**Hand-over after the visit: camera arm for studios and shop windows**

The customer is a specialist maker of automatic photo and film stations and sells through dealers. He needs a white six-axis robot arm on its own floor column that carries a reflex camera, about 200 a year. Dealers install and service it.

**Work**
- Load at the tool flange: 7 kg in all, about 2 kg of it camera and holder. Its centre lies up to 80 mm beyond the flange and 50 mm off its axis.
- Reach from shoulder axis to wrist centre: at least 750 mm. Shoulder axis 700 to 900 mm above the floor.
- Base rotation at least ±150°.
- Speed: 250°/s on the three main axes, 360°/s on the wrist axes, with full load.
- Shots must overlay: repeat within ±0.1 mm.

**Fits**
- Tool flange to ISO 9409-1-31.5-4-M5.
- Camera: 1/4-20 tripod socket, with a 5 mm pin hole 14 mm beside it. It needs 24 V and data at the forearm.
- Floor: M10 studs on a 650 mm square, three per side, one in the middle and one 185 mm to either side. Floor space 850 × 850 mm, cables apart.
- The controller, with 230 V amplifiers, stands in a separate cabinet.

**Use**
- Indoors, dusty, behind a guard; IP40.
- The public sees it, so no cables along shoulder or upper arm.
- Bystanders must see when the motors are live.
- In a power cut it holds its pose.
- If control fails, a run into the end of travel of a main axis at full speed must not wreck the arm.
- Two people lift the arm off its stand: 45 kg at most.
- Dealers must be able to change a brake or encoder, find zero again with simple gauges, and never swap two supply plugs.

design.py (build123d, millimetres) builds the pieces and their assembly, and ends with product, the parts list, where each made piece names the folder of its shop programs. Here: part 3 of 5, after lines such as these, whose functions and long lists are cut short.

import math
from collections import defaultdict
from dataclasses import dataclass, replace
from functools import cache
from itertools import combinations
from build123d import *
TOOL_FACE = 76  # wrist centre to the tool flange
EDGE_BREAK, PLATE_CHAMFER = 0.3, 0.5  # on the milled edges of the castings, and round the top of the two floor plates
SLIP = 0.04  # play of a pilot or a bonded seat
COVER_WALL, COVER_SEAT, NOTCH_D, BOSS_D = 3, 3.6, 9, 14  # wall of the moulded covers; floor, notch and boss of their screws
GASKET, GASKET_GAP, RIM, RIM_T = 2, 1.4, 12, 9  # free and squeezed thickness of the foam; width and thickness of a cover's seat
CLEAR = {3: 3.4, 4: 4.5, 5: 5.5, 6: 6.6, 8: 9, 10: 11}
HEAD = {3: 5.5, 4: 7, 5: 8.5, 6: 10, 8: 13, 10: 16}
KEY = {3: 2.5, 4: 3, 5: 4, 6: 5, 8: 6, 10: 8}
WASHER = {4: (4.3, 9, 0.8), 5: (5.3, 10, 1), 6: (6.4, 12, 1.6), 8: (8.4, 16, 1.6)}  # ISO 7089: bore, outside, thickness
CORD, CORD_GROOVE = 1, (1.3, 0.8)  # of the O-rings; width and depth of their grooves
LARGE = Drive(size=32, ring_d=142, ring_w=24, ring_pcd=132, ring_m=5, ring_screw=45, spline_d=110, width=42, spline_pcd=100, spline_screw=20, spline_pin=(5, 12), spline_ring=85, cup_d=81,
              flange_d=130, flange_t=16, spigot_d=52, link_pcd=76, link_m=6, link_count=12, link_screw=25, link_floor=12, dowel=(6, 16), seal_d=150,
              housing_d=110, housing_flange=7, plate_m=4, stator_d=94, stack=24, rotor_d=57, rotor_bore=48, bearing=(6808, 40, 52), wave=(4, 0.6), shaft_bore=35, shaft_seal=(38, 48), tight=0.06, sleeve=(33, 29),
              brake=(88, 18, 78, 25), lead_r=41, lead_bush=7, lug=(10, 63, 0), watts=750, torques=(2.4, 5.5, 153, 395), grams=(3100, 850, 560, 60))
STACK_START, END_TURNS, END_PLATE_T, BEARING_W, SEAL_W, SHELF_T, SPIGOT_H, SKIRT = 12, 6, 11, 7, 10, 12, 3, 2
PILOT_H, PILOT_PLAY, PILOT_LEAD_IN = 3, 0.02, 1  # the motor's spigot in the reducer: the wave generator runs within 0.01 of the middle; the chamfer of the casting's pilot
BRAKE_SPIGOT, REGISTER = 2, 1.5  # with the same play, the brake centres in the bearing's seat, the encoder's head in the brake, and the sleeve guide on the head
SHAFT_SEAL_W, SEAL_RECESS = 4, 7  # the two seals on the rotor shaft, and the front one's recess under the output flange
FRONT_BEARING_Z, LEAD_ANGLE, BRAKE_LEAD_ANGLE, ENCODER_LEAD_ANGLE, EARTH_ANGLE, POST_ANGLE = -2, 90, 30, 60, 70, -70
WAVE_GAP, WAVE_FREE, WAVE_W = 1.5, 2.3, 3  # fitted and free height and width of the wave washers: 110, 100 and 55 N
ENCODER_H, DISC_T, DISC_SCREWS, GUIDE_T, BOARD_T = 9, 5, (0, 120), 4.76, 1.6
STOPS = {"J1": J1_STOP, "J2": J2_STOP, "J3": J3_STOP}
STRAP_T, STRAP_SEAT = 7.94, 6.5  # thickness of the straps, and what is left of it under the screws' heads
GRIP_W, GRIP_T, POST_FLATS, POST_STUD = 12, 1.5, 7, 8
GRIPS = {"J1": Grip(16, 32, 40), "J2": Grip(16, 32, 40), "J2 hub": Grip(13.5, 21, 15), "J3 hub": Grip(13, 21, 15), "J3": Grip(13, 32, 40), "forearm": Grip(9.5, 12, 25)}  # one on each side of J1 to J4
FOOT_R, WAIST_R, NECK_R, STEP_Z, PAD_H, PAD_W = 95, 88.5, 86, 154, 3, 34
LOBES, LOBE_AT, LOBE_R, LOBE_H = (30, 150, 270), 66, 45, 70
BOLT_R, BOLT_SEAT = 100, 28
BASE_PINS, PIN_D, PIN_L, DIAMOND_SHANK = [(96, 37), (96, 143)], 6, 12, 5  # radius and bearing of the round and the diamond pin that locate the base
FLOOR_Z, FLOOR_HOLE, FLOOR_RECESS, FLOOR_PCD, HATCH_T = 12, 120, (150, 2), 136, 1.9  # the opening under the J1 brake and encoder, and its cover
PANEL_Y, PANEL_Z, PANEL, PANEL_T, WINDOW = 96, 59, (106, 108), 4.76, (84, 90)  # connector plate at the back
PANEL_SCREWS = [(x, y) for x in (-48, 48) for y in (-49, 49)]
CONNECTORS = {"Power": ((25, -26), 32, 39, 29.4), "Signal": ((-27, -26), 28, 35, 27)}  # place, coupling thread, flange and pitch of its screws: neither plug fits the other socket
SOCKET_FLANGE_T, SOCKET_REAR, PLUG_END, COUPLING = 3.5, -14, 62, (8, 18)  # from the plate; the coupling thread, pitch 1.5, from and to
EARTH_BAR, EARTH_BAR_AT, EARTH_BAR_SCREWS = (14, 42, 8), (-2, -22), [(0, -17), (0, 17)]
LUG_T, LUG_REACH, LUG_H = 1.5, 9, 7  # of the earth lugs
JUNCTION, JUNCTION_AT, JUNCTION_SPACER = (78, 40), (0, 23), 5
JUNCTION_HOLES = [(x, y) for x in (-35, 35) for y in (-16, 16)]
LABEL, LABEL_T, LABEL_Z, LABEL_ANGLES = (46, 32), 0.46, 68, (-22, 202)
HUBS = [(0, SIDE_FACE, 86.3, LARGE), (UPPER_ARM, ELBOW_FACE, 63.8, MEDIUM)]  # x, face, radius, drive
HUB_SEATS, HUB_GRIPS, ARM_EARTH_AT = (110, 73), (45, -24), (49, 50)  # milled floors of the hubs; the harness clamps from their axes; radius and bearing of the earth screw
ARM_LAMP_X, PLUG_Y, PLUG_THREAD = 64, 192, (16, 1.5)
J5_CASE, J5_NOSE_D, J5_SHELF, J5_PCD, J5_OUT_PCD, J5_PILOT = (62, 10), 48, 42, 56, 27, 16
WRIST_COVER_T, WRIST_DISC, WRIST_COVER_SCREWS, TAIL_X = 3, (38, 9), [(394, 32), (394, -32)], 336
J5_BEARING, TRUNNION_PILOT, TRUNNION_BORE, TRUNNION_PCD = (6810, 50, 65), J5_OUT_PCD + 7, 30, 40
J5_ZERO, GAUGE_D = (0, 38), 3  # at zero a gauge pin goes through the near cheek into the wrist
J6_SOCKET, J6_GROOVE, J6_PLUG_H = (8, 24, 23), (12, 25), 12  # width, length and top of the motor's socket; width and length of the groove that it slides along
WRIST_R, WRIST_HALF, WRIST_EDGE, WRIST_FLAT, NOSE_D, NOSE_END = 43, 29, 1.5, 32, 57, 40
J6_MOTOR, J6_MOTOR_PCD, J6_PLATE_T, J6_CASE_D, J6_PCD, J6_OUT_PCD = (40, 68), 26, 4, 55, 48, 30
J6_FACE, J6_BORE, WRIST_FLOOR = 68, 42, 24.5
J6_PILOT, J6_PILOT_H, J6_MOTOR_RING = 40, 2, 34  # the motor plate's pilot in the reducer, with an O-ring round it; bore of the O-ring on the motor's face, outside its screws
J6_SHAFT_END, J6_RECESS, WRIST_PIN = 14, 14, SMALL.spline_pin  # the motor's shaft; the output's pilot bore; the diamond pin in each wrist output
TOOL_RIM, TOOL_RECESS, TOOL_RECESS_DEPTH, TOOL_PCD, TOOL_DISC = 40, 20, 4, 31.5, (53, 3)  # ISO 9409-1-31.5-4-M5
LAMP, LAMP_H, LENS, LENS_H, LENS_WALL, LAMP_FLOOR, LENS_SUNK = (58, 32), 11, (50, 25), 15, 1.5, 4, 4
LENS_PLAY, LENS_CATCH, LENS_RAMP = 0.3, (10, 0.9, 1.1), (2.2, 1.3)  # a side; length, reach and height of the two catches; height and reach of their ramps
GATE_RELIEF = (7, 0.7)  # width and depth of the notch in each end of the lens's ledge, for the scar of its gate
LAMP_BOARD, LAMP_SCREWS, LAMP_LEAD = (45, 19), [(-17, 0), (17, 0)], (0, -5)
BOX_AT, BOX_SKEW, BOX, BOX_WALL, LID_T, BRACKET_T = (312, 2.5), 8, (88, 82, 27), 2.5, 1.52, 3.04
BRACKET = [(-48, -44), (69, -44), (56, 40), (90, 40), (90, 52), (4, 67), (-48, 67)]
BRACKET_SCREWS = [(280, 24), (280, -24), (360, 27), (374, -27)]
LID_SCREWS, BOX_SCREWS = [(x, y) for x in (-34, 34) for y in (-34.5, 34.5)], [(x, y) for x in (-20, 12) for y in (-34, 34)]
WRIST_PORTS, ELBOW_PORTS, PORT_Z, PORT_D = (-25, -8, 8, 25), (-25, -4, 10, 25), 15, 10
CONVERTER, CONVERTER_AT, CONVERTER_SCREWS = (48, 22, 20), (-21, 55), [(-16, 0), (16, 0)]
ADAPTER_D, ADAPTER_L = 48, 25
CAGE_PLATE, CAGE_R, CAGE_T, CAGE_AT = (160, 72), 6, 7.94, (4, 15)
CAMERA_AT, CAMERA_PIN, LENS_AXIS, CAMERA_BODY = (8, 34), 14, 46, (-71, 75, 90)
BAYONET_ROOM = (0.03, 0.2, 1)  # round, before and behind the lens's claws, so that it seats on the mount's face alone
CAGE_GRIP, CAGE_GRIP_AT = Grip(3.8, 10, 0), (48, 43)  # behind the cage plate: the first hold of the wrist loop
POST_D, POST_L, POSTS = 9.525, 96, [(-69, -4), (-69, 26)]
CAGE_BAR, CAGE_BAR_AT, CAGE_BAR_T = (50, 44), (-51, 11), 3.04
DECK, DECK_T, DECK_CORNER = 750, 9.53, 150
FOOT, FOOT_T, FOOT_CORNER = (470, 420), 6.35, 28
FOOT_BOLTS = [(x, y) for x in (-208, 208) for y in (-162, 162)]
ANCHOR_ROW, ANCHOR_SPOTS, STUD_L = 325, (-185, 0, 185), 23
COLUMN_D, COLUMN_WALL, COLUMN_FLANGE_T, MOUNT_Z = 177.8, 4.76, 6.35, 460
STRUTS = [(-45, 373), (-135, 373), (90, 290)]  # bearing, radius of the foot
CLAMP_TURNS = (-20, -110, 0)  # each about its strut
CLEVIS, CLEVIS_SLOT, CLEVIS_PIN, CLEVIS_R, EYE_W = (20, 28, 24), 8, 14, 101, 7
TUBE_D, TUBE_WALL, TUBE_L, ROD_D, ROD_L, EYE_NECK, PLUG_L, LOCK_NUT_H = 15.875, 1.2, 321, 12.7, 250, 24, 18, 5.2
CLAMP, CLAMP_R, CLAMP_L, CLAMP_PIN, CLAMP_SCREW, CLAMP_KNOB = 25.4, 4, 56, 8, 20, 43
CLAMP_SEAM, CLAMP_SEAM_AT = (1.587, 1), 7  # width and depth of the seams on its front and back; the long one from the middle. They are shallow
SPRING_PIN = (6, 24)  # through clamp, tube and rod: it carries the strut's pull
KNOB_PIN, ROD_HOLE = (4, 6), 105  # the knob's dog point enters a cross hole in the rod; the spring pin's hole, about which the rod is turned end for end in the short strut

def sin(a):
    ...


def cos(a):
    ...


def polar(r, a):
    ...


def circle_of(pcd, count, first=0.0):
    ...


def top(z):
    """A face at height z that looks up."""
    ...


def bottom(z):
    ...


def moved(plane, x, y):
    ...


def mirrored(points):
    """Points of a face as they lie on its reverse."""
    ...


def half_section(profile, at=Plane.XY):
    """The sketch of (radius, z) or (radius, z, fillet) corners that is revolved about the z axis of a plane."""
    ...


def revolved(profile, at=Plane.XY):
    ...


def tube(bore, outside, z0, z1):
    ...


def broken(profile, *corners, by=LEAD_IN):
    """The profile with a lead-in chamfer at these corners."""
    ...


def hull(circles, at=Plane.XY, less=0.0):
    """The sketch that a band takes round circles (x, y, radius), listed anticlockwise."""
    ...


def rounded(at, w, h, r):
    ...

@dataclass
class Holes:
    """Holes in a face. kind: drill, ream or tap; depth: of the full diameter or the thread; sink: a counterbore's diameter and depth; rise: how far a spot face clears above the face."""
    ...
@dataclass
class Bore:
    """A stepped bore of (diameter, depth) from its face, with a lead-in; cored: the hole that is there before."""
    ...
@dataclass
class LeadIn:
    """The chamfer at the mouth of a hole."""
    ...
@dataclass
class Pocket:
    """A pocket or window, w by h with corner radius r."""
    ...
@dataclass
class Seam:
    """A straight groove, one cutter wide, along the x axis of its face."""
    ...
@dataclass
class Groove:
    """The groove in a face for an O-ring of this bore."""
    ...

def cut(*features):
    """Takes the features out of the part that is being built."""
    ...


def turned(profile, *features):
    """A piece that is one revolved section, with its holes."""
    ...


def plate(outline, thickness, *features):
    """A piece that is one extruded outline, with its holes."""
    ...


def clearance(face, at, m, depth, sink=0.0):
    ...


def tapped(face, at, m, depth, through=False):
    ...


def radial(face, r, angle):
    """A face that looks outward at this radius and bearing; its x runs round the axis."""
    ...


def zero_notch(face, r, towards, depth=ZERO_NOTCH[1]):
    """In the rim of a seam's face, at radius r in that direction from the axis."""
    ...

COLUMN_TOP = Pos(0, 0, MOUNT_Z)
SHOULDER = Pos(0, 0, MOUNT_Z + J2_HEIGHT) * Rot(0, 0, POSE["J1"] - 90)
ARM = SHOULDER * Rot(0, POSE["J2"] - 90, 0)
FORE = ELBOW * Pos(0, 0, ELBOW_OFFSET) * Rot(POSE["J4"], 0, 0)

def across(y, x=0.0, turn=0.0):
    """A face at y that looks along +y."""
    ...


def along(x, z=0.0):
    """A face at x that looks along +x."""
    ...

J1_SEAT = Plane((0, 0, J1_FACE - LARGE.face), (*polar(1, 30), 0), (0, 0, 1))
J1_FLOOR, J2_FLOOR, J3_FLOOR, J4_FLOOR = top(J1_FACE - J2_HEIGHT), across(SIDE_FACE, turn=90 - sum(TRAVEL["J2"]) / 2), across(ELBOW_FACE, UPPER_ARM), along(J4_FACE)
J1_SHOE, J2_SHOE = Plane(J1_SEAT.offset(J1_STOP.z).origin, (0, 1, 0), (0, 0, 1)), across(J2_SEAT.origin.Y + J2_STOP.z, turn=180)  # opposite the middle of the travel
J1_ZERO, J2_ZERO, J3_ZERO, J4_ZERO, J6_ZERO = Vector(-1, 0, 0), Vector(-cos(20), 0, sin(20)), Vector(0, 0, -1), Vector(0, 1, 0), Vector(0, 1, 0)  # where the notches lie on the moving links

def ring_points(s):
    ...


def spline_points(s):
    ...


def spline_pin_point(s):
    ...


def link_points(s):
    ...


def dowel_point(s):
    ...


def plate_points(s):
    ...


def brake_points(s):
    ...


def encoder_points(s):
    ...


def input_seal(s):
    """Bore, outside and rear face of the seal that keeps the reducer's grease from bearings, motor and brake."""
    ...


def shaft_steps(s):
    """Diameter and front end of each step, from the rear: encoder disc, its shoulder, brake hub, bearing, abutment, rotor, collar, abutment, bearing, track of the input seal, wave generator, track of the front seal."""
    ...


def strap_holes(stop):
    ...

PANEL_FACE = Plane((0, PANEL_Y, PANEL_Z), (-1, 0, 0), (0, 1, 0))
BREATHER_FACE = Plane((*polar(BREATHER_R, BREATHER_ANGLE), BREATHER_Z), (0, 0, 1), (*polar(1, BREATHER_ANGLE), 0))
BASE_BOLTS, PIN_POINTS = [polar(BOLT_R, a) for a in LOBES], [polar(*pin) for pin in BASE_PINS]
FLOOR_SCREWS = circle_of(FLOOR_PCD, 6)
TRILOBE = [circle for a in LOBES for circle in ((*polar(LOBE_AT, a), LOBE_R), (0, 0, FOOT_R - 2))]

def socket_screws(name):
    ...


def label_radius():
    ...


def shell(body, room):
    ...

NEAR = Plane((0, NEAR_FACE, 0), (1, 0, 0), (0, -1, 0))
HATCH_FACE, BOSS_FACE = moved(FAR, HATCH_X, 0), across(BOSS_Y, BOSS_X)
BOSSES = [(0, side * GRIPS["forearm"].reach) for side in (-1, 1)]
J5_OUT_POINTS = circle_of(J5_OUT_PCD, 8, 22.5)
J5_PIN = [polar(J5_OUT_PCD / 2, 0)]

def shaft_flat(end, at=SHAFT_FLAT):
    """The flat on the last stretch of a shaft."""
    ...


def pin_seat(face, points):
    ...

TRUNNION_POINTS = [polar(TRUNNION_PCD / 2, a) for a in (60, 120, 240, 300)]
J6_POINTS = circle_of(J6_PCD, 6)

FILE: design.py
J6_MOTOR_POINTS = circle_of(J6_MOTOR_PCD, 4, 45)
J6_OUT_POINTS = [polar(J6_OUT_PCD / 2, a) for a in (90, 180, 270)]
J6_PIN = circle_of(33, 1, 114)  # it clocks the tool flange's pin hole to the axis
TOOL_POINTS, TOOL_PIN = circle_of(TOOL_PCD, 4, 45), [(TOOL_PCD / 2, 0)]
J6_WIDTH, J6_PLATE_TOP = J6_FACE - NOSE_END - J6_PLATE_T, J6_PLATE_T + J6_PILOT_H
J6_SHAFT_HOLE = tapped(top(J6_SHAFT_END), [(0, 0)], 3, 7.5)
J6_MOTOR_HOLES, J6_OUT_HOLES = tapped(top(0), J6_MOTOR_POINTS, 3, 5.5), tapped(top(J6_WIDTH), J6_OUT_POINTS, 4, 7.5)
WRIST_NEAR = Plane((0, -WRIST_HALF, 0), (1, 0, 0), (0, -1, 0))


def wrist_outline(at=Plane.XY):
    """Round about J5, and narrowing to the block from which the nose is cut."""
    return hull([(0, 0, WRIST_R), (NOSE_END, -NOSE_D / 2, 1), (NOSE_END, NOSE_D / 2, 1)], at)


def wrist_cuts():
    far, nose = across(WRIST_HALF), along(NOSE_END)
    return [Bore(WRIST_NEAR, [(TRUNNION_PILOT, WRIST_HALF + WRIST_FLOOR)]), tapped(WRIST_NEAR, TRUNNION_POINTS, 3, 8), Holes(WRIST_NEAR, [J5_ZERO], GAUGE_D, 5, "ream", False),
            Holes(WRIST_NEAR.offset(-WRIST_HALF - WRIST_FLOOR), [(0, 0)], J5_PILOT, WRIST_HALF - WRIST_FLOOR, "ream"), LeadIn(far, J5_PILOT), clearance(far, J5_OUT_POINTS, 3, WRIST_HALF - WRIST_FLOOR + 1),
            Holes(far, J5_PIN, WRIST_PIN[0] + 0.02, WRIST_HALF - WRIST_FLOOR, "ream"),
            Bore(nose, [(J6_BORE, J6_MOTOR[1] + 4)]), tapped(nose, J6_POINTS, 3, 8), Pocket(moved(nose, 0, J6_SOCKET[2] + 2 - J6_GROOVE[0] / 2), J6_GROOVE[0], J6_GROOVE[0], 4, J6_GROOVE[1]),
            zero_notch(nose, NOSE_D / 2, J6_ZERO, depth=5)]  # for the finger of a gauge that sits on the tool flange's pin

def make_wrist_housing():
    with BuildPart() as wrist:
        extrude(wrist_outline(WRIST_NEAR), -2 * WRIST_HALF)
        split(bisect_by=along(WRIST_FLAT), keep=Keep.BOTTOM)
        chamfer(wrist.edges().filter_by(lambda e: abs(e.center().Y) > 1 and e.center().X < WRIST_FLAT - 1), WRIST_EDGE)
        with BuildSketch(along(WRIST_FLAT)):
            Circle(NOSE_D / 2)
        extrude(amount=NOSE_END - WRIST_FLAT)
        cut(*wrist_cuts())
    return wrist.part


def j6_plate_profile():
    """Between the wrist's nose and the J6 reducer, whose grease room it closes with an O-ring on each face."""
    rear, front = (J6_BORE - SLIP) / 2, (J6_PILOT - SLIP) / 2
    return broken([(8, -2), (rear, -2), (rear, 0), (J6_CASE_D / 2, 0), (J6_CASE_D / 2, J6_PLATE_T), (front, J6_PLATE_T), (front, J6_PLATE_TOP), (8, J6_PLATE_TOP)], 0, 1, 6, by=0.3)


def j6_plate_holes():
    return [clearance(top(J6_PLATE_T), J6_POINTS, 3, J6_PLATE_T), clearance(top(J6_PLATE_TOP), J6_MOTOR_POINTS, 3, J6_PLATE_TOP + 2, J6_PILOT_H + 2.2)]


def j6_plate_groove():
    return Groove(bottom(-2), J6_MOTOR_RING)


def make_j6_motor_plate():
    return turned(j6_plate_profile(), *j6_plate_holes(), j6_plate_groove())


J6_SOCKET_FACE = across(J6_SOCKET[2]).shift_origin((0, J6_SOCKET[2], 2 - NOSE_END))


def make_j6_motor():
    """Round servo with brake and encoder; z = 0 is its face. Its socket comes to lie under the trunnion's bore."""
    r, length = J6_MOTOR[0] / 2, J6_MOTOR[1]
    with BuildPart() as motor:
        revolve(half_section([(0, -length), (r, -length, 1.5), (r, 0), (7.98, 0), (7.98, 2), (3.03, 2), (3.03, -9), (10, -9), (10, -40), (0, -40)]), Axis.Z)
        extrude(rounded(J6_SOCKET_FACE, *J6_SOCKET[:2], 1), -5)
        cut(J6_MOTOR_HOLES, Pocket(J6_SOCKET_FACE, J6_SOCKET[0] - 2, J6_SOCKET[1] - 2, 0.5, 4))
    return motor.part


def make_j6_plug():
    """Keyed, for power, brake and encoder, with a grip for both leads; z = 0 is the mouth of its socket."""
    with BuildPart() as plug:
        extrude(rounded(Plane.XY, *J6_SOCKET[:2], 1), J6_PLUG_H)
        extrude(rounded(Plane.XY, J6_SOCKET[0] - 1.96, J6_SOCKET[1] - 2, 0.5), -3.5)
    return plug.part


def make_j6_rotor():
    return turned([(0, -39.95), (9.9, -39.95), (9.9, -9.05), (3, -9.05), (3, J6_SHAFT_END), (0, J6_SHAFT_END)], shaft_flat(J6_SHAFT_END, 2.5), J6_SHAFT_HOLE)


def make_j6_case():
    """z = 0 is its rear face, where a rebate takes an O-ring."""
    front, bore = J6_WIDTH - 1, J6_PILOT / 2
    return turned([(bore, 0), (J6_CASE_D / 2, 0), (J6_CASE_D / 2, front), (bore, front), (bore, front - 5), (21.5, front - 7), (bore, front - 9)],
                  Holes(top(front), J6_POINTS, CLEAR[3], front, sink=(5.9, 3.2)), Groove(bottom(0), J6_PILOT))


def make_j6_output():
    """The wave generator's screw is reached through its middle, which an O-ring under the tool flange's pilot closes."""
    front, pilot, floor = J6_WIDTH - 1, J6_RECESS / 2, J6_WIDTH - 2 - CORD_GROOVE[1]
    return turned([(19.3, 3), (19.95, 3), (19.95, front - 9), (21.45, front - 7), (19.95, front - 5), (19.95, J6_WIDTH), (pilot, J6_WIDTH), (pilot, floor), (4, floor), (4, 12), (19.3, 12)],
                  J6_OUT_HOLES, pin_seat(top(J6_WIDTH), J6_PIN))


J6_WEB = (J6_SHAFT_END - 2 - J6_PLATE_T, 10)  # of the wave generator, from and to


def make_j6_wave_generator():
    """Its blind D bore sits on the flat of the motor's shaft, and an end screw draws its web against the shaft's end."""
    butt, front = J6_WEB
    with BuildPart() as generator:
        revolve(half_section([(0, 1), (7, 1), (7, 4), (19.25, 4), (19.25, front), (0, front)]), Axis.Z)
        with BuildSketch():
            Circle(3 + PILOT_PLAY / 2)
            split(bisect_by=Plane.YZ.offset(2.5 + PILOT_PLAY / 2), keep=Keep.BOTTOM)
        extrude(amount=butt, mode=Mode.SUBTRACT)
        cut(clearance(top(front), [(0, 0)], 3, front - butt))
    return generator.part


TOOL_T = TOOL_FACE - J6_FACE


def tool_flange_profile():
    pilot = (J6_RECESS - SLIP) / 2
    return broken([(0, -2), (pilot, -2), (pilot, 0), (TOOL_DISC[0] / 2, 0), (TOOL_DISC[0] / 2, TOOL_DISC[1]), (TOOL_RIM / 2 - 0.01, TOOL_DISC[1]), (TOOL_RIM / 2 - 0.01, TOOL_T),
                   (TOOL_RECESS / 2, TOOL_T), (TOOL_RECESS / 2, TOOL_T - TOOL_RECESS_DEPTH), (0, TOOL_T - TOOL_RECESS_DEPTH)], 1, 4, 6, 7)


def tool_flange_holes():
    face = top(TOOL_T)
    return [tapped(face, TOOL_POINTS, 5, TOOL_T, True), Holes(face, TOOL_PIN, 5, TOOL_T, "ream"), clearance(face, J6_OUT_POINTS, 4, TOOL_T, 4.2), Holes(face, J6_PIN, WRIST_PIN[0] + 0.02, TOOL_T, "ream")]


def make_tool_flange():
    return turned(tool_flange_profile(), *tool_flange_holes())


# ================================================================ lamps
def make_lamp_seat():
    (length, reach, high), ledge, mouth = LENS_CATCH, top(LAMP_H - LENS_SUNK - 0.1), LENS[1] + 2 * LENS_PLAY
    with BuildPart() as seat:
        extrude(rounded(Plane.XY, *LAMP, 4), LAMP_H, taper=6)
        extrude(rounded(ledge, LENS[0] + 2 * LENS_PLAY, mouth, 3), LAMP_H, mode=Mode.SUBTRACT)
        extrude(rounded(ledge, LENS[0] + 2 * LENS_PLAY, GATE_RELIEF[0], 0), -GATE_RELIEF[1], mode=Mode.SUBTRACT)
        extrude(rounded(ledge, length + 1, mouth + 2 * reach, 0), high + 0.4, mode=Mode.SUBTRACT)  # grooves for the catches, and ramps down to them
        loft([rounded(top(LAMP_H - LENS_RAMP[0]), length + 1, mouth - 0.1, 0), rounded(top(LAMP_H), length + 1, mouth + 2 * LENS_RAMP[1], 0)], mode=Mode.SUBTRACT)
        extrude(rounded(top(LAMP_H), LAMP_BOARD[0] + 1.5, LAMP_BOARD[1] + 1.5, 1), LAMP_FLOOR - LAMP_H, mode=Mode.SUBTRACT)
        cut(clearance(top(LAMP_FLOOR), LAMP_SCREWS, 3, LAMP_FLOOR), Holes(top(LAMP_FLOOR), [LAMP_LEAD], 6, LAMP_FLOOR))
    return seat.part


def lens_body(wall):
    """The lens as a solid, or the room in it."""
    with BuildPart() as body:
        extrude(rounded(Plane.XY, LENS[0] - 2 * wall, LENS[1] - 2 * wall, 5.5 - wall), LENS_H - wall, taper=8)
        fillet(body.faces().sort_by(Axis.Z)[-1].edges(), 3 - wall)
    return body.part


def lens_outside():
    """Squeezed at its long sides, the lens draws its catches in and lifts off."""
    length, reach, high = LENS_CATCH
    with BuildPart() as lens:
        add(lens_body(0))
        extrude(rounded(Plane.XY, length, LENS[1] + 2 * reach, 0), high, taper=3)
    return lens.part


def make_lamp_lens():
    return shell(lens_outside(), lens_body(LENS_WALL))


def make_lamp_board():
    return plate(rounded(Plane.XY, *LAMP_BOARD, 0), BOARD_T, Holes(top(BOARD_T), LAMP_SCREWS, 3.2, BOARD_T))


# ================================================================ forearm box
BOX_FRAME = moved(NEAR, *BOX_AT).offset(WRIST_COVER_T).location * Rot(0, 0, BOX_SKEW)
BRACKET_HOLES = [tuple(Vector(x - BOX_AT[0], y - BOX_AT[1]).rotate(Axis.Z, -BOX_SKEW))[:2] for x, y in BRACKET_SCREWS]
CONVERTER_POINTS = [(CONVERTER_AT[0] + x, CONVERTER_AT[1] + y) for x, y in CONVERTER_SCREWS]
CONVERTER_HOLES = tapped(bottom(0), CONVERTER_SCREWS, 3, 7)
PORTS = [(1, y) for y in WRIST_PORTS] + [(-1, y) for y in ELBOW_PORTS]
HUB, HUB_POST, HUB_SCREWS = (BOX[0] - 2 * BOX_WALL - 0.6, 64), 7, [(x, y) for x in (-8, 18) for y in (-14, 14)]
LID_R, LID_HALF, LID_LEG = 1.6, BOX[1] / 2 + 0.6, BOX[2] - 1


def port_face(end, y):
    return Plane((end * BOX[0] / 2, y, PORT_Z), (0, 1, 0), (end, 0, 0))


def bracket_holes():
    face = top(BRACKET_T)
    return [clearance(face, BRACKET_HOLES, 4, BRACKET_T), clearance(face, CONVERTER_POINTS, 3, BRACKET_T), tapped(face, BOX_SCREWS, 3, BRACKET_T, True)]


def make_box_plate():
    with BuildSketch() as outline:
        Polygon(*BRACKET, align=None)
        fillet(outline.vertices(), 2)
    return plate(outline.sketch, BRACKET_T, *bracket_holes())


def make_box_tray():
    length, width, high = BOX
    with BuildPart() as tray:
        extrude(rounded(Plane.XY, length, width, 0), high)
        chamfer(tray.edges().filter_by(Axis.X).group_by(Axis.Z)[-1], LID_R)
        with BuildSketch(top(high)):
            Rectangle(length - 2 * BOX_WALL, width - 2 * BOX_WALL)
            with Locations(*[(x, math.copysign(width / 2, y)) for x, y in LID_SCREWS]):
                RectangleRounded(8, 20, 3.5, mode=Mode.SUBTRACT)
        extrude(amount=BOX_WALL - high, mode=Mode.SUBTRACT)
        with BuildSketch(top(BOX_WALL)):
            with Locations(*HUB_SCREWS):
                Circle(3.5)
        extrude(amount=HUB_POST - BOX_WALL)
        cut(Holes(top(high), LID_SCREWS, 4, 4), Holes(top(high), LID_SCREWS, CLEAR[3], 7), Holes(top(HUB_POST), HUB_SCREWS, 4, 4), Holes(top(HUB_POST), HUB_SCREWS, CLEAR[3], 5.5),
            clearance(top(BOX_WALL), BOX_SCREWS, 3, BOX_WALL), Holes(top(BOX_WALL), BRACKET_HOLES[:2], 9, BOX_WALL), *[Holes(port_face(*port), [(0, 0)], PORT_D, BOX_WALL) for port in PORTS])
    return tray.part


def make_box_lid():
    """A channel over the tray; z = 0 is the underside of its top."""
    half, leg = LID_HALF, LID_LEG
    with BuildPart() as lid:
        with BuildSketch(Plane.YZ) as section:
            Polygon((-half - LID_T, -leg), (-half, -leg), (-half, 0), (half, 0), (half, -leg), (half + LID_T, -leg), (half + LID_T, LID_T), (-half - LID_T, LID_T), align=None)
            fillet(section.vertices().group_by(Axis.Y)[-2], LID_R)
            fillet(section.vertices().group_by(Axis.Y)[-1], LID_R + LID_T)
        extrude(amount=BOX[0] / 2, both=True)
        cut(clearance(top(LID_T), LID_SCREWS, 3, LID_T))
    return lid.part


def make_camera_hub():
    """A bought board for data, trigger and power, with its eight sockets; z = 0 is its underside."""
    with BuildPart() as hub:
        extrude(rounded(Plane.XY, HUB[0], HUB[1] - 6, 0), BOARD_T)
        with BuildSketch(top(BOARD_T)):
            with Locations(*[(end * (HUB[0] / 2 - 7), y) for end, y in PORTS]):
                Rectangle(14, 10)
        extrude(amount=PORT_Z - HUB_POST + 4)
        cut(Holes(top(BOARD_T), HUB_SCREWS, 3.2, BOARD_T), *[Holes(Plane((end * HUB[0] / 2, y, PORT_Z - HUB_POST), (0, 1, 0), (end, 0, 0)), [(0, 0)], 5.5, 9) for end, y in PORTS])
    return hub.part


def make_lead_plug():
    """z = 0 is the mouth of its socket."""
    return turned([(0, -8), (2.76, -8), (2.76, 0), (4, 0), (4, 11), (3.2, 11), (3.2, 14), (3.8, 14), (3.8, 19), (2.5, 24), (0, 24)])


def make_converter():
    with BuildPart() as case:
        extrude(rounded(Plane.XY, *CONVERTER[:2], 1.5), CONVERTER[2])
        cut(CONVERTER_HOLES)
    return case.part


def make_outlet():
    """The angled plug of the camera line, on its socket."""
    with BuildPart() as outlet:
        revolve(half_section([(0, -7), (PLUG_THREAD[0] / 2, -7), (PLUG_THREAD[0] / 2, 0), (10.5, 0), (10.5, 18), (8.5, 18), (8.5, 22), (10, 22), (10, 30), (9, 30), (9, 54), (0, 54)]), Axis.Z)
        add(revolved([(0, -10), (8.5, -10), (8.5, 18), (9.3, 18), (9.3, 20), (8, 20), (8, 32), (9.5, 32), (9.5, 44), (7, 50), (0, 50)], Plane((0, 0, 44), (0, 0, 1), (-1, 0, 0))))
    return outlet.part


# ================================================================ camera; z along J6, the lens looks along -y
def adapter_profile():
    """z = 0 lies on the tool face; the skirt takes the rim of the ISO 9409-1 flange."""
    rim, spigot = (TOOL_RIM + SLIP) / 2, 10 - SLIP / 2
    return broken([(7, 0), (rim, 0), (rim, -4), (ADAPTER_D / 2, -4), (ADAPTER_D / 2, ADAPTER_L), (spigot, ADAPTER_L), (spigot, ADAPTER_L + 2), (7, ADAPTER_L + 2)], 2, 3, 4, 6)


def adapter_holes():
    return [clearance(bottom(0), TOOL_POINTS, 5, ADAPTER_L), Holes(bottom(0), TOOL_PIN, 4.98, 6, "ream", False)]


def make_camera_adapter():
    return turned(adapter_profile(), *adapter_holes())


def cage_plate_cuts():
    face = top(CAGE_T)
    return [clearance(face, TOOL_POINTS, 5, CAGE_T, 5.2), Holes(face, [CAMERA_AT], 6.6, CAGE_T), Holes(moved(face, *CAMERA_AT), [(CAMERA_PIN, 0)], 4.98, CAGE_T, "ream"),
            clearance(face, POSTS, 4, CAGE_T), tapped(face, [CAGE_GRIP_AT], 4, CAGE_T, True), Bore(bottom(0), [(20, 2.5)])]


def make_cage_plate():
    return plate(rounded(moved(Plane.XY, *CAGE_AT), *CAGE_PLATE, CAGE_R), CAGE_T, *cage_plate_cuts())


def post_holes():
    return [tapped(top(POST_L), [(0, 0)], 4, 10), tapped(bottom(0), [(0, 0)], 4, 10)]


def make_cage_post():
    return turned(tube(0, POST_D, 0, POST_L), *post_holes())


def make_cage_bar():
    return plate(rounded(moved(Plane.XY, *CAGE_BAR_AT), *CAGE_BAR, 4), CAGE_BAR_T, clearance(top(CAGE_BAR_T), POSTS, 4, CAGE_BAR_T))


LENS_MOUNT = Plane((0, -38, LENS_AXIS), (1, 0, 0), (0, -1, 0))


def bayonet(play=0.0, before=0.0, behind=0.0):
    """The lens's claws, drawn as one ring, without the mount's springs."""
    return [(22 + play, 0), (22 + play, before - 3), (24 + play, before - 3), (24 + play, -5 - behind), (0, -5 - behind)]


def make_camera():
    """A reflex body; the origin is its 1/4-20 tripod socket."""
    left, right, high = CAMERA_BODY
    with BuildPart() as camera:
        with BuildSketch():
            Polygon((left, 24), (left, -48), (left + 34, -48), (left + 38, -24), (right, -24), (right, 24), align=None)  # with the hand grip
            fillet(vertices(), 9)
        extrude(amount=high - 4)
        fillet(camera.faces().sort_by(Axis.Z)[-1].edges(), 5)
        loft([rounded(moved(top(z), 0, y), w, d, 6) for z, y, w, d in ((high - 14, -7, 76, 60), (high + 4, -7, 58, 58), (high + 13, -2, 32, 44))], ruled=True)  # prism
        extrude(rounded(moved(top(high + 13), 0, 4), 20, 20, 1), 4)  # flash shoe
        add(revolved(tube(0, 70, -16, 0), LENS_MOUNT))
        add([revolved(tube(0, d, -6, h), moved(top(high - 4), x, y)) for x, y, d, h in ((50, 2, 26, 8), (-53, -35, 13, 4))])  # mode dial, release
        add([revolved(tube(0, d, -2, h), Plane((x, y, z), (1, 0, 0), (0, -1, 0))) for x, y, z, d, h in ((-53, -48, 60, 14, 2), (48, -24, 50, 11, 4))])  # buttons
        extrude(rounded(Plane((8, 24, 42), (1, 0, 0), (0, 1, 0)), 80, 58, 3), 3)  # screen
        add(revolved([(0, 0), *bayonet(*BAYONET_ROOM)], LENS_MOUNT), mode=Mode.SUBTRACT)
        cut(Holes(bottom(0), [(0, 0)], 6.35, 6), Holes(bottom(0), [(CAMERA_PIN, 0)], 5.1, 5))
    return camera.part


def make_camera_lens():
    return turned([*bayonet()[::-1], (31, 0), (31, 10), (33, 12), (33, 30), (31.5, 30), (31.5, 33), (34, 33), (34, 56), (32, 58), (32, 70), (28, 70), (28, 66), (24, 66), (20, 62), (12, 64, 20), (0, 64)])


def make_camera_screw():
    return turned([(0, -13), (3.175, -13), (3.175, 0), (9, 0), (9, 7, 1.5), (0, 7)])


# ================================================================ stand
ANCHORS = [tuple(Vector(ANCHOR_ROW, y).rotate(Axis.Z, a))[:2] for a in range(0, 360, 90) for y in ANCHOR_SPOTS]


def cut_corners(w, h, corner):
    with BuildSketch() as outline:
        Rectangle(w, h)
        chamfer(outline.vertices(), corner)
    return outline.sketch


def deck_holes():
    return [clearance(top(DECK_T), ANCHORS, 10, DECK_T), tapped(top(DECK_T), FOOT_BOLTS, 8, DECK_T, True)]


def floor_plate(outline, thickness, *features):
    """Its upper edge is chamfered all round."""
    with BuildPart() as piece:
        extrude(outline, thickness)
        chamfer(piece.edges().group_by(Axis.Z)[-1], PLATE_CHAMFER)
        cut(*features)
    return piece.part


def make_platform_plate():
    return floor_plate(cut_corners(DECK, DECK, DECK_CORNER), DECK_T, *deck_holes())


def make_foot_plate():
    return floor_plate(cut_corners(*FOOT, FOOT_CORNER), FOOT_T, clearance(top(FOOT_T), FOOT_BOLTS, 8, FOOT_T))


COLUMN_L = MOUNT_Z - COLUMN_FLANGE_T - FOOT_T - DECK_T


def make_column():
    return turned(tube(COLUMN_D - 2 * COLUMN_WALL, COLUMN_D, 0, COLUMN_L))


def flange_pin_holes():
    return [Holes(top(COLUMN_FLANGE_T), [at], d - 0.02, COLUMN_FLANGE_T, "ream") for at, d in zip(PIN_POINTS, (PIN_D, DIAMOND_SHANK))]


def make_column_flange():
    with BuildSketch() as outline:
        add(hull(TRILOBE, less=-1.5))
        with Locations(*[Rot(0, 0, a) * Pos(CLEVIS_R - 5, 0) for a, _ in STRUTS]):
            RectangleRounded(CLEVIS[0] + 14, CLEVIS[1] + 10, 3)
        Circle(60, mode=Mode.SUBTRACT)
    return plate(outline.sketch, COLUMN_FLANGE_T, clearance(top(COLUMN_FLANGE_T), BASE_BOLTS, 8, COLUMN_FLANGE_T), *flange_pin_holes())


CLEVIS_SIDE = Plane((0, -CLEVIS[1] / 2, 0), (1, 0, 0), (0, -1, 0))
CLEVIS_EAR, CLEVIS_FLOOR = (CLEVIS[1] - CLEVIS_SLOT) / 2, 5


def clevis_outline(at=Plane.XY):
    with BuildSketch() as outline:
        Rectangle(CLEVIS[0], CLEVIS_PIN, align=(Align.CENTER, Align.MIN))
        with Locations((0, CLEVIS_PIN)):
            Circle(CLEVIS[0] / 2)
    return at.location * outline.sketch


def clevis_holes():
    return [Holes(CLEVIS_SIDE, [(0, CLEVIS_PIN)], 6.2, CLEVIS_EAR), tapped(CLEVIS_SIDE.offset(-CLEVIS_EAR - CLEVIS_SLOT), [(0, CLEVIS_PIN)], 6, CLEVIS_EAR, True)]


def make_clevis():
    with BuildPart() as clevis:
        extrude(clevis_outline(CLEVIS_SIDE), -CLEVIS[1])
        extrude(rounded(top(CLEVIS_FLOOR), CLEVIS[0], CLEVIS_SLOT, 0), CLEVIS[2], mode=Mode.SUBTRACT)
        cut(*clevis_holes())
    return clevis.part


def make_eye_bolt():
    """DIN 444 M6; the eye is at the origin, its axis along y."""
    with BuildPart() as eye:
        Cylinder(7, EYE_W, rotation=(90, 0, 0))
        Cylinder(3, 35, align=(Align.CENTER, Align.CENTER, Align.MIN))
        Cylinder(3.03, CLEVIS_SLOT, rotation=(90, 0, 0), mode=Mode.SUBTRACT)
    return eye.part


def make_wing_screw():
    with BuildPart() as screw:
        revolve(half_section([(0, -25), (3, -25), (3, 0), (6, 0), (5, 8), (0, 8)]), Axis.Z)
        extrude(hull([(7.5, 8, 4), (-7.5, 8, 4), (0, 4, 3)], Plane.XZ), 1.5, both=True)
    return screw.part


def tube_pin_hole():
    return Holes(along(TUBE_D / 2, TUBE_L - CLAMP_L / 2 + CLAMP_PIN), [(0, 0)], SPRING_PIN[0], TUBE_D)


def make_strut_tube():
    return turned(tube(TUBE_D - 2 * TUBE_WALL, TUBE_D, 0, TUBE_L), tube_pin_hole())


def tube_plug_profile():
    r = TUBE_D / 2 - TUBE_WALL - 0.175
    return broken([(0, -3), (TUBE_D / 2 - 0.5, -3), (TUBE_D / 2 - 0.5, 0), (r, 0), (r, PLUG_L - 3), (0, PLUG_L - 3)], 1, 4)


def tube_plug_hole():
    return tapped(bottom(-3), [(0, 0)], 6, PLUG_L, True)


def make_tube_plug():
    return turned(tube_plug_profile(), tube_plug_hole())


def rod_holes():
    knobs = [(0, -ROD_HOLE + side * (CLAMP_KNOB - CLAMP_PIN)) for side in (-1, 1)]
    return [tapped(bottom(0), [(0, 0)], 6, 16), tapped(top(ROD_L), [(0, 0)], 6, 16), Holes(across(ROD_D / 2), knobs, KNOB_PIN[0] + 0.1, ROD_D), Holes(along(ROD_D / 2, ROD_HOLE), [(0, 0)], SPRING_PIN[0] + 0.1, ROD_D)]


def make_strut_rod():
    return turned(tube(0, ROD_D, 0, ROD_L), *rod_holes())


CLAMP_FACES, CLAMP_SIDE = [Plane((side * CLAMP / 2, 0, 0), (0, 0, 1), (side, 0, 0)) for side in (1, -1)], Plane((0, -CLAMP / 2, 0), (0, 0, 1), (0, -1, 0))


def clamp_holes():
    return [Holes(bottom(0), [(0, 0)], 13, CLAMP_L, sink=(16.5, CLAMP_L / 2)), Holes(CLAMP_FACES[0], [(CLAMP_PIN, 0)], SPRING_PIN[0], CLAMP),
            *[tapped(face, [(CLAMP_SCREW, 0)], 4, 7, True) for face in CLAMP_FACES], tapped(CLAMP_SIDE, [(CLAMP_KNOB, 0)], 6, 9, True)]


def clamp_seams():
    middles = [moved(face, CLAMP_L / 2, 0) for face in CLAMP_FACES]
    return [seam for at in middles for seam in (Seam(moved(at, 0, -CLAMP_SEAM_AT), CLAMP_L + 4, *CLAMP_SEAM), Seam(Plane(at.origin, at.y_dir, at.z_dir), CLAMP + 4, *CLAMP_SEAM))]


def make_strut_clamp():
    return plate(rounded(Plane.XY, CLAMP, CLAMP, CLAMP_R), CLAMP_L, *clamp_holes(), *clamp_seams())


def make_clamp_knob():
    """z = 0 is the shoulder behind its dog point."""
    r, length = KNOB_PIN[0] / 2, KNOB_PIN[1]
    with BuildPart() as knob:
        revolve(half_section([(0, -length), (r - 0.5, -length), (r, 0.5 - length), (r, 0), (3, 0), (3, 9), (6, 9), (6, 12), (11, 13), (11, 20, 2), (0, 20)]), Axis.Z)
        with BuildSketch(top(12)):
            with PolarLocations(13, 6):
                Circle(3.5)
        extrude(amount=8, mode=Mode.SUBTRACT)
    return knob.part


# ================================================================ standard parts
@cache
def make_screw(m, length):
    """ISO 4762."""
    tip, r, edge = min(0.12 * m, 0.6), HEAD[m] / 2, 0.1 * m
    with BuildPart() as screw:
        revolve(half_section([(0, -length), (m / 2 - tip, -length), (m / 2, tip - length), (m / 2, 0), (r, 0), (r, m - edge), (r - edge, m), (0, m)]), Axis.Z)
        with BuildSketch(top(m)):
            RegularPolygon(KEY[m] / 2, 6, major_radius=False)
        extrude(amount=-0.55 * m, mode=Mode.SUBTRACT)
    return screw.part


def make_button_screw(length):
    """ISO 7380 M3."""
    with BuildPart() as screw:
        revolve(half_section([(0, -length), (1.15, -length), (1.5, 0.36 - length), (1.5, 0), (2.85, 0), (2.85, 0.3), (2.2, 1.1), (1.3, 1.65), (0, 1.65)]), Axis.Z)
        with BuildSketch(top(1.65)):
            RegularPolygon(1, 6, major_radius=False)
        extrude(amount=-1.1, mode=Mode.SUBTRACT)
    return screw.part


def make_bolt(length):
    """ISO 4017 M8."""
    with BuildPart() as bolt:
        with BuildSketch():
            RegularPolygon(6.5, 6, major_radius=False)
        extrude(amount=5.3)
        revolve(half_section([(0, -length), (3.4, -length), (4, 0.6 - length), (4, 0), (0, 0)]), Axis.Z)
    return bolt.part


def make_nut(m, flats, high):
    """ISO 4032."""
    with BuildPart() as nut:
        with BuildSketch():
            RegularPolygon(flats / 2, 6, major_radius=False)
            Circle(m / 2, mode=Mode.SUBTRACT)
        extrude(amount=high)
    return nut.part


def make_stud():
    return turned(broken(tube(0, 10, -STUD_L, 0), 1, by=0.6))


def make_ring(bore, outside, length):
    """Washers and spacers."""
    return turned(tube(bore, outside, 0, length))


def make_insert():
    return turned(tube(3, 4, -4, 0))


def make_dowel(d, length):
    return turned(broken(tube(0, d, 0, length), 1, 2))


def make_spring_pin(d, length):
    """ISO 8752, as fitted."""
    with BuildPart() as pin:
        revolve(half_section(broken(tube(0.6 * d, d + 0.06, 0, length), 1, 2, by=0.4)), Axis.Z)
        Box(d, 0.4, length, align=(Align.MIN, Align.CENTER, Align.MIN), mode=Mode.SUBTRACT)
    return pin.part


def make_o_ring(bore):
    with BuildPart() as ring:
        Torus((bore + CORD) / 2, CORD / 2)
    return ring.part


def make_set_screw(m, length):
    """ISO 4026."""
    with BuildPart() as screw:
        revolve(half_section(broken(tube(0, m, -length, 0), 1, by=0.12 * m)), Axis.Z)
        with BuildSketch():
            RegularPolygon(m / 4, 6, major_radius=False)
        extrude(amount=-0.45 * m, mode=Mode.SUBTRACT)
    return screw.part


# ================================================================ where the copies lie, and the order in which they go in
PLACES, BODIES, JOINS, ORDER = defaultdict(list), defaultdict(list), [], []
AXES = {}  # for each joint: its frame, and the copies of its motor and gearing
HELD = {}  # for each harness clamp: its body, and the middle of its bore, with x along the bundle


def frame(*parts):
    """Places and planes, one inside the other."""
    place = Location()
    for part in parts:
        place = place * (part.location if isinstance(part, Plane) else part)
    return place


def way(place, direction=(0, 0, 1)):
    return [round(v, 6) for v in (place * Pos(*direction)).position - place.position]


def spot(place, point=(0, 0, 0)):
    return [round(v, 4) for v in (place * Pos(*point)).position]


def lay(piece, body, place):
    PLACES[piece].append(place)
    BODIES[body].append(f"{piece}-{len(PLACES[piece])}")
    return BODIES[body][-1]


def step(steps, copies, place, travel, direction=(0, 0, 1)):
    """The copies come in along that direction of the place; a negative travel comes from the other side."""
    steps.append({"put": list(copies), "from": way(place, [math.copysign(1, travel) * v for v in direction]), "travel": abs(travel)} if steps else {"put": list(copies)})


def fit(steps, piece, body, place, travel=40, joined=(), direction=(0, 0, 1)):
    """Puts one copy in, and gives its name."""
    copy = lay(piece, body, place)
    step(steps, [copy], place, travel, direction)
    if joined:
        JOINS.append([copy, *joined])
    return copy


def fit_all(steps, piece, body, place, points, travel, joined=()):
    copies = [lay(piece, body, place * Pos(x, y)) for x, y in points]
    step(steps, copies, place, travel)
    JOINS.extend([copy, *joined] for copy in copies if joined)
    return copies


def screw(steps, body, place, points, m, length):
    """In drives and links the screws are class 10.9, drawn to 60% of their proof load in aluminium, and set with thread locker, which also seals the through holes against grease."""
    return fit_all(steps, f"Screw M{m}x{length}", body, place, points, length + 5)


def fit_group(steps, name, inner, place, travel, direction=(0, 0, 1)):
    steps.append({"group": name, "steps": inner})
    step(steps, ["@" + name], place, travel, direction)


def fit_bearing(steps, bearing, place, travel, inner, outer):
    """inner: the body and the copy that the inner ring is pressed on; outer: the body that the outer ring slides into."""
    rings = [lay(f"Bearing {bearing[0]} {ring} ring", body, place) for ring, body in (("inner", inner[0]), ("outer", outer))]
    step(steps, rings, place, travel)
    JOINS.append([rings[0], inner[1], "press"])


def fit_earth(steps, body, stud):
    fit(steps, "Earth lug", body, stud, 15)
    screw(steps, body, stud * Pos(0, 0, LUG_T), [(0, 0)], 4, 8)


def fit_grip(steps, name, body, foot):
    grip = GRIPS.get(name, CAGE_GRIP)
    place = foot * Pos(0, 0, grip.post)
    if grip.post:
        fit(steps, f"Clamp post {grip.post}", body, foot, POST_STUD + 4)
    fit(steps, grip.name, body, place, 10)
    screw(steps, body, place * Pos(0, 0, GRIP_T), [(0, 0)], 4, 8)
    HELD[name] = body, place * Pos(*grip.middle)


def fit_dowels(steps, size, body, face, points, seat):
    """Half in the face, and half standing out."""
    fit_all(steps, "Dowel {}x{}".format(*size), body, face * Pos(0, 0, -size[1] / 2), points, 15, (seat, "press"))


def fit_diamond_pin(steps, size, body, face, point, seat):
    """Its shank is pressed into the face, and its relieved sides look to and from the pilot in the middle."""
    place = face * Pos(*point, -size[1] / 2) * Rot(0, 0, math.degrees(math.atan2(point[1], point[0])))
    fit(steps, "Diamond pin {}x{}".format(*size), body, place, 15, (seat, "press"))

def build_motor(joint, s, body, motor):
    """On the bench. Gives its steps, and the copies of stator, rotor and shaft."""
    rotor, n, back = f"{joint} rotor", s.size, s.back
    bench, spindle = [], []
    housing = fit(bench, f"Motor housing {n}", body, motor)
    stator = fit(bench, f"Stator {n}", body, motor, -50, (housing, "glue"))
    fit(bench, f"Wave washer {n}", body, motor * Pos(0, 0, FRONT_BEARING_Z + BEARING_W + WAVE_GAP / 2), -60)
    shaft = fit(spindle, f"Rotor shaft {n}", rotor, motor)
    magnets = fit(spindle, f"Rotor {n}", rotor, motor, -80, (shaft, "glue"))
    fit_bearing(spindle, s.bearing, motor * Pos(0, 0, FRONT_BEARING_Z), 55, (rotor, shaft), body)
    fit_group(bench, f"{joint} rotor", spindle, motor, -100)
    end_plate = fit(bench, f"End plate {n}", body, motor, -45)
    fit(bench, f"Lead bush {s.lead_bush}", body, motor * Pos(*polar(s.lead_r, LEAD_ANGLE), back), -12, (end_plate, "press"))
    screw(bench, body, frame(motor, bottom(back)), plate_points(s), s.plate_m, 20)
    fit_bearing(bench, s.bearing, motor * Pos(0, 0, back + BRAKE_SPIGOT), -40, (rotor, shaft), body)
    brake = [lay(f"Brake {n}", body, motor), lay(f"Brake disc {n}", rotor, motor), lay(f"Brake hub {n}", rotor, motor)]
    step(bench, brake, motor, -40)  # the hub is pressed on first, and the brake slid over its spline
    JOINS.append([brake[2], shaft, "press"])
    screw(bench, body, frame(motor, bottom(s.brake_rear)), brake_points(s), 3, s.brake[3])
    fit(bench, f"Input seal {n}", body, frame(motor, bottom(input_seal(s)[2] + SHAFT_SEAL_W)), -45, (housing, "press"))
    # The wave generator is pressed on next, while the shaft's bare rear end stands on an anvil, so that the bearings take none of the force.
    fit(bench, f"Encoder disc {n}", rotor, motor, -10)
    for a in DISC_SCREWS:
        fit(bench, "Set screw M3x5", rotor, frame(motor, radial(top(s.brake_rear - 1 - DISC_T / 2), shaft_steps(s)[0][0] / 2 + 5, a)), 10)
    fit(bench, f"Encoder {n}", body, motor, -15)
    guide = motor * Pos(0, 0, s.brake_rear - ENCODER_H - GUIDE_T)
    fit(bench, f"Sleeve guide {n}", body, guide, -10)
    screw(bench, body, frame(guide, bottom(0)), encoder_points(s), 3, 20)
    if joint in GRIPS:
        fit_earth(bench, body, frame(motor, Rot(0, 0, EARTH_ANGLE), Pos(s.earth_r, 0), bottom(back)))
        skew = math.degrees(math.asin(GRIPS[joint].reach / s.earth_r))  # the bundle runs through the axis
        fit_grip(bench, joint, body, frame(motor, Rot(0, 0, POST_ANGLE), Pos(s.earth_r, 0), bottom(back), Rot(0, 0, 180 - skew)))
    fit(bench, f"O-ring {s.pilot_d}", body, motor * Pos(0, 0, CORD_GROOVE[1] / 2), 10)
    return bench, stator, magnets, shaft


def fit_drive(steps, joint, s, link, seat, clock, output, floor, shoe=None):
    """Screws a motor into its link under the reducer, and adds stops, output flange, sleeve and seals. link: body and copy; output: the body on the flange; clock: how the motor is turned."""
    (body, casting_copy), n = link, s.size
    motor, out = seat * Rot(0, 0, clock), floor * Pos(0, 0, -s.face)
    bench, stator, magnets, shaft = build_motor(joint, s, body, motor)
    fit_group(steps, f"{joint} motor", bench, seat, 200)
    reducer = [lay(f"Flexspline {s.gear}", body, seat), lay(f"Circular spline {s.gear}", output, out), lay(f"Wave generator {s.gear}", f"{joint} rotor", motor)]
    step(steps, reducer, seat, 70)  # the wave generator is pressed on at the bench, before the encoder, and the rest is turned down over it
    JOINS.append([reducer[2], shaft, "press"])
    screw(steps, body, seat * Pos(0, 0, s.ring_w), ring_points(s), s.ring_m, s.ring_screw)
    if shoe is not None:
        stop = STOPS[joint]
        steps.append({"put": [lay(f"Stop shoe {joint}", body, shoe)], "path": [way(shoe, (-1, 0, 0)), way(shoe, (0, 0, 40))]})  # lowered clear of the wall, then laid against it
        fit(steps, stop.strap, body, shoe, 20, direction=(1, 0, 0))
        for holes in strap_holes(stop):
            screw(steps, body, frame(shoe, holes.face.offset(STRAP_SEAT - STRAP_T)), holes.at, *stop.screw)
    fit(steps, f"O-ring {s.spline_ring}", output, out * Pos(0, 0, s.width - CORD_GROOVE[1] / 2), 25)
    pinned = []
    flange = fit(pinned, f"Output flange {n}", output, out)
    fit_dowels(pinned, s.dowel, output, floor, dowel_point(s), flange)
    fit_diamond_pin(pinned, s.spline_pin, output, frame(out, bottom(s.width)), *mirrored(spline_pin_point(s)), flange)
    fit(pinned, f"Shaft seal {n}", output, out * Pos(0, 0, s.width), -20, (flange, "press"))
    fit_group(steps, f"{joint} flange", pinned, seat, 40)
    screw(steps, output, floor * Pos(0, 0, -s.ring_m - 1), spline_points(s), s.ring_m, s.spline_screw)
    fit(steps, f"Cable sleeve {n}", output, out, 160, (flange, "snap"))
    fit(steps, f"Seal {n}", body, seat, 20, (casting_copy, "press"))
    AXES[joint] = dict(motor=motor, size=s, body=body, by=[stator, magnets], gear=[reducer[2], reducer[1]])


def screw_link(steps, s, body, floor):
    """The washers are captive on their screws."""
    seat = floor * Pos(0, 0, s.link_floor)
    fit_all(steps, f"Washer M{s.link_m}", body, seat, link_points(s), 10)
    screw(steps, body, seat * Pos(0, 0, WASHER[s.link_m][2]), link_points(s), s.link_m, s.link_screw)


def fit_cover(name, body, face, points, lamp=None):
    """A gasket, and the cover that squeezes it down to the length of its sleeves. A lamp is fitted on the bench."""
    fit(ORDER, f"{name} gasket", body, face * Pos(0, 0, (GASKET_GAP - GASKET) / 2), 30)
    place, bench = face * Pos(0, 0, GASKET_GAP), []
    cover = fit(bench, f"{name} cover", body, place)
    fit_all(bench, "Cover sleeve", body, face, points, -10, (cover, "press"))
    if lamp is not None:
        fit_all(bench, "Insert", body, lamp, LAMP_SCREWS, 10, (cover, "press"))  # these and the tray's are knurled and set in hot
        fit_lamp(bench, body, lamp)
    fit_group(ORDER, f"{name} cover", bench, place, 50)
    screw(ORDER, body, place * Pos(0, 0, COVER_SEAT), points, 4, 12)


def fit_lamp(steps, body, face):
    """The board comes with its tail soldered on; the tail's plug passes the lead hole."""
    seat = fit(steps, "Lamp seat", body, face, 20)
    fit(steps, "Lamp board", body, face * Pos(0, 0, LAMP_FLOOR), 20)
    screw(steps, body, face * Pos(0, 0, LAMP_FLOOR + BOARD_T), LAMP_SCREWS, 3, 10)
    fit(steps, "Lamp lens", body, face * Pos(0, 0, LAMP_H - LENS_SUNK), 20, (seat, "snap"))


def fit_hatch(steps, name, body, face, points):
    fit(steps, name, body, face, 15)
    fit_all(steps, "Button screw M3x8", body, face * Pos(0, 0, HATCH_T), points, 15)


def fit_eye(steps, name, place, neck):
    """An eye bolt, locked by its nut against the end of a strut, which lies so far from the eye."""
    eye = []
    fit(eye, "Eye bolt", "stand", place)
    fit(eye, "Nut M6", "stand", place * Pos(0, 0, neck - LOCK_NUT_H), 22)
    fit_group(steps, name, eye, place, -20)


def build_stand():
    g, under_flange = "stand", MOUNT_Z - COLUMN_FLANGE_T
    deck = fit(ORDER, "Platform plate", g, Location())
    ends = [(Rot(0, 0, a) * Pos(r, 0, DECK_T), Rot(0, 0, a) * Pos(CLEVIS_R, 0, under_flange) * Rot(0, 180, 0)) for a, r in STRUTS]
    for foot, _ in ends:
        fit(ORDER, "Clevis", g, foot, 30, (deck, "weld"))
    post = []
    flange = fit(post, "Column flange", g, Pos(0, 0, under_flange))
    for _, head in ends:
        fit(post, "Clevis", g, head, 30, (flange, "weld"))
    column = fit(post, "Column", g, Pos(0, 0, DECK_T + FOOT_T), -40, (flange, "weld"))
    fit(post, "Foot plate", g, Pos(0, 0, DECK_T), -20, (column, "weld"))
    for piece, point in zip((f"Dowel {PIN_D}x{PIN_L}", "Diamond pin"), PIN_POINTS):
        fit(post, piece, g, Pos(*point, MOUNT_Z - PIN_L / 2), 15, (flange, "press"))
    fit_group(ORDER, "column", post, Location(), 40)
    fit_all(ORDER, "Washer M8", g, Pos(0, 0, DECK_T + FOOT_T), FOOT_BOLTS, 20)
    fit_all(ORDER, "Bolt M8x16", g, Pos(0, 0, DECK_T + FOOT_T + WASHER[8][2]), FOOT_BOLTS, 25)
    for k, ((_, r), (foot, head), roll) in enumerate(zip(STRUTS, ends, CLAMP_TURNS), 1):
        run, rise = r - CLEVIS_R, under_flange - DECK_T - 2 * CLEVIS_PIN
        length, strut = math.hypot(run, rise), []
        axis = foot * Pos(0, 0, CLEVIS_PIN) * Rot(0, -math.degrees(math.atan2(run, rise)), 0)
        tube_foot, pin = axis * Rot(0, 0, roll) * Pos(0, 0, EYE_NECK + 3), EYE_NECK + 3 + TUBE_L - CLAMP_L / 2 + CLAMP_PIN
        lower = fit(strut, "Strut tube", g, tube_foot)
        fit(strut, "Tube plug", g, tube_foot, -25, (lower, "weld"))
        fit_eye(strut, f"foot eye {k}", axis, EYE_NECK)
        clamp = tube_foot * Pos(0, 0, TUBE_L - CLAMP_L / 2)
        block = fit(strut, "Strut clamp", g, clamp, 40)
        turn, out, travel = (180, ROD_HOLE, -ROD_L) if length - EYE_NECK - pin < ROD_L / 2 else (0, ROD_L - ROD_HOLE, ROD_L)
        fit(strut, "Strut rod", g, clamp * Pos(0, 0, CLAMP_PIN) * Rot(0, turn, 0) * Pos(0, 0, -ROD_HOLE), travel)
        fit(strut, "Spring pin", g, frame(clamp, along(-SPRING_PIN[1] / 2, CLAMP_PIN)), 30, (block, "press"))
        for face in CLAMP_FACES:
            fit_all(strut, "Set screw M4x5", g, frame(clamp, face.offset(TUBE_D / 2 + 5 - CLAMP / 2)), [(CLAMP_SCREW, 0)], 10)
        fit_eye(strut, f"head eye {k}", axis * Pos(0, 0, length) * Rot(0, 180, 0), length - pin - out)
        fit_all(strut, "Clamp knob", g, frame(clamp, CLAMP_SIDE.offset((ROD_D - CLAMP) / 2)), [(CLAMP_KNOB, 0)], 16)
        fit_group(ORDER, f"strut {k}", strut, foot, 40, (1, 0, 0))
        for clevis in (foot, head * Rot(0, 0, 180)):
            fit(ORDER, "Wing screw", g, frame(clevis, moved(CLEVIS_SIDE, 0, CLEVIS_PIN)) * Rot(0, 0, 70), 28)
    fit_all(ORDER, "Anchor stud", g, Pos(0, 0, STUD_L), ANCHORS, 25)  # set in the platform beforehand, and drawn only from its top face up
    fit_all(ORDER, "Large washer M10", g, Pos(0, 0, DECK_T), ANCHORS, 20)
    fit_all(ORDER, "Nut M10", g, Pos(0, 0, DECK_T + 2.5), ANCHORS, 20)


PANEL_PLACE = frame(COLUMN_TOP, PANEL_FACE.offset(GASKET_GAP))
EARTH_BAR_PLACE = frame(PANEL_PLACE, Pos(*EARTH_BAR_AT), bottom(0))


def socket_place(name):
    return PANEL_PLACE * Pos(*CONNECTORS[name][0], PANEL_T)


def build_base():
    """On the bench, where the harness is clamped and plugged in through the floor; then it goes on the column."""
    g, bench = "stand", []
    base = fit(bench, "Base", g, COLUMN_TOP)
    fit_drive(bench, "J1", LARGE, (g, base), frame(COLUMN_TOP, J1_SEAT), 0, "shoulder", frame(SHOULDER, J1_FLOOR), frame(COLUMN_TOP, J1_SHOE))
    panel, wired = PANEL_PLACE, []
    fit(bench, "Panel gasket", g, panel * Pos(0, 0, -(GASKET + GASKET_GAP) / 2), 20)
    fit_all(bench, "Panel sleeve", g, panel * Pos(0, 0, -GASKET_GAP), PANEL_SCREWS, 10)
    fit(wired, "Connector plate", g, panel)
    for name in CONNECTORS:
        fit(wired, f"{name} socket", g, socket_place(name), 20)
        screw(wired, g, socket_place(name) * Pos(0, 0, SOCKET_FLANGE_T), socket_screws(name), 3, 8)
    inside = frame(panel, Pos(*JUNCTION_AT), bottom(0))
    fit_all(wired, "Spacer 5", g, inside, JUNCTION_HOLES, 10)
    fit(wired, "Junction board", g, inside * Pos(0, 0, JUNCTION_SPACER), 15)
    screw(wired, g, inside * Pos(0, 0, JUNCTION_SPACER + BOARD_T), JUNCTION_HOLES, 3, 10)
    fit(wired, "Earth bar", g, EARTH_BAR_PLACE, 15)
    screw(wired, g, EARTH_BAR_PLACE * Pos(0, 0, EARTH_BAR[2]), EARTH_BAR_SCREWS, 3, 12)
    fit_group(bench, "connector plate", wired, panel, 30)
    screw(bench, g, panel * Pos(0, 0, PANEL_T), PANEL_SCREWS, 4, 12)
    fit_hatch(bench, "Bottom cover", g, frame(COLUMN_TOP, bottom(PAD_H + FLOOR_RECESS[1])), FLOOR_SCREWS)
    fit_group(ORDER, "base", bench, COLUMN_TOP, 40)
    screw(ORDER, g, COLUMN_TOP * Pos(0, 0, BOLT_SEAT - 1), BASE_BOLTS, 8, 45)
    for a in LOBES:
        under = frame(COLUMN_TOP, Rot(0, 0, a + 90), Pos(0, -BOLT_R), bottom(-COLUMN_FLANGE_T))
        fit(ORDER, "Washer M8", g, under, 15)
        fit(ORDER, "Nut M8", g, under * Pos(0, 0, WASHER[8][2]), 15)
    for name in CONNECTORS:
        fit(ORDER, f"{name} plug", g, socket_place(name), 20)
    fit(ORDER, "Breather", g, frame(COLUMN_TOP, BREATHER_FACE), 12)
    r, lean = label_radius(), math.degrees(math.atan((FOOT_R - WAIST_R) / (STEP_Z - PAD_H)))
    half = math.degrees(LABEL[0] / 2 / r)
    for a in LABEL_ANGLES:
        fit(ORDER, "Rating plate", g, frame(COLUMN_TOP, Rot(0, 0, a), Pos(r, 0, LABEL_Z), Rot(0, -lean, 0), Pos(-r, 0), Rot(0, 0, -half)), 10, (base, "glue"), (cos(half), sin(half), 0))


HUB_FLOORS = [frame(ARM, across(face + s.link_floor, x)) for x, face, _, s in HUBS]
ARM_EARTH = HUB_FLOORS[0] * Rot(0, 0, ARM_EARTH_AT[1]) * Pos(ARM_EARTH_AT[0], 0)
FOREARM_EARTH = frame(FORE, moved(BOSS_FACE, *BOSSES[1]), Rot(0, 0, 90))
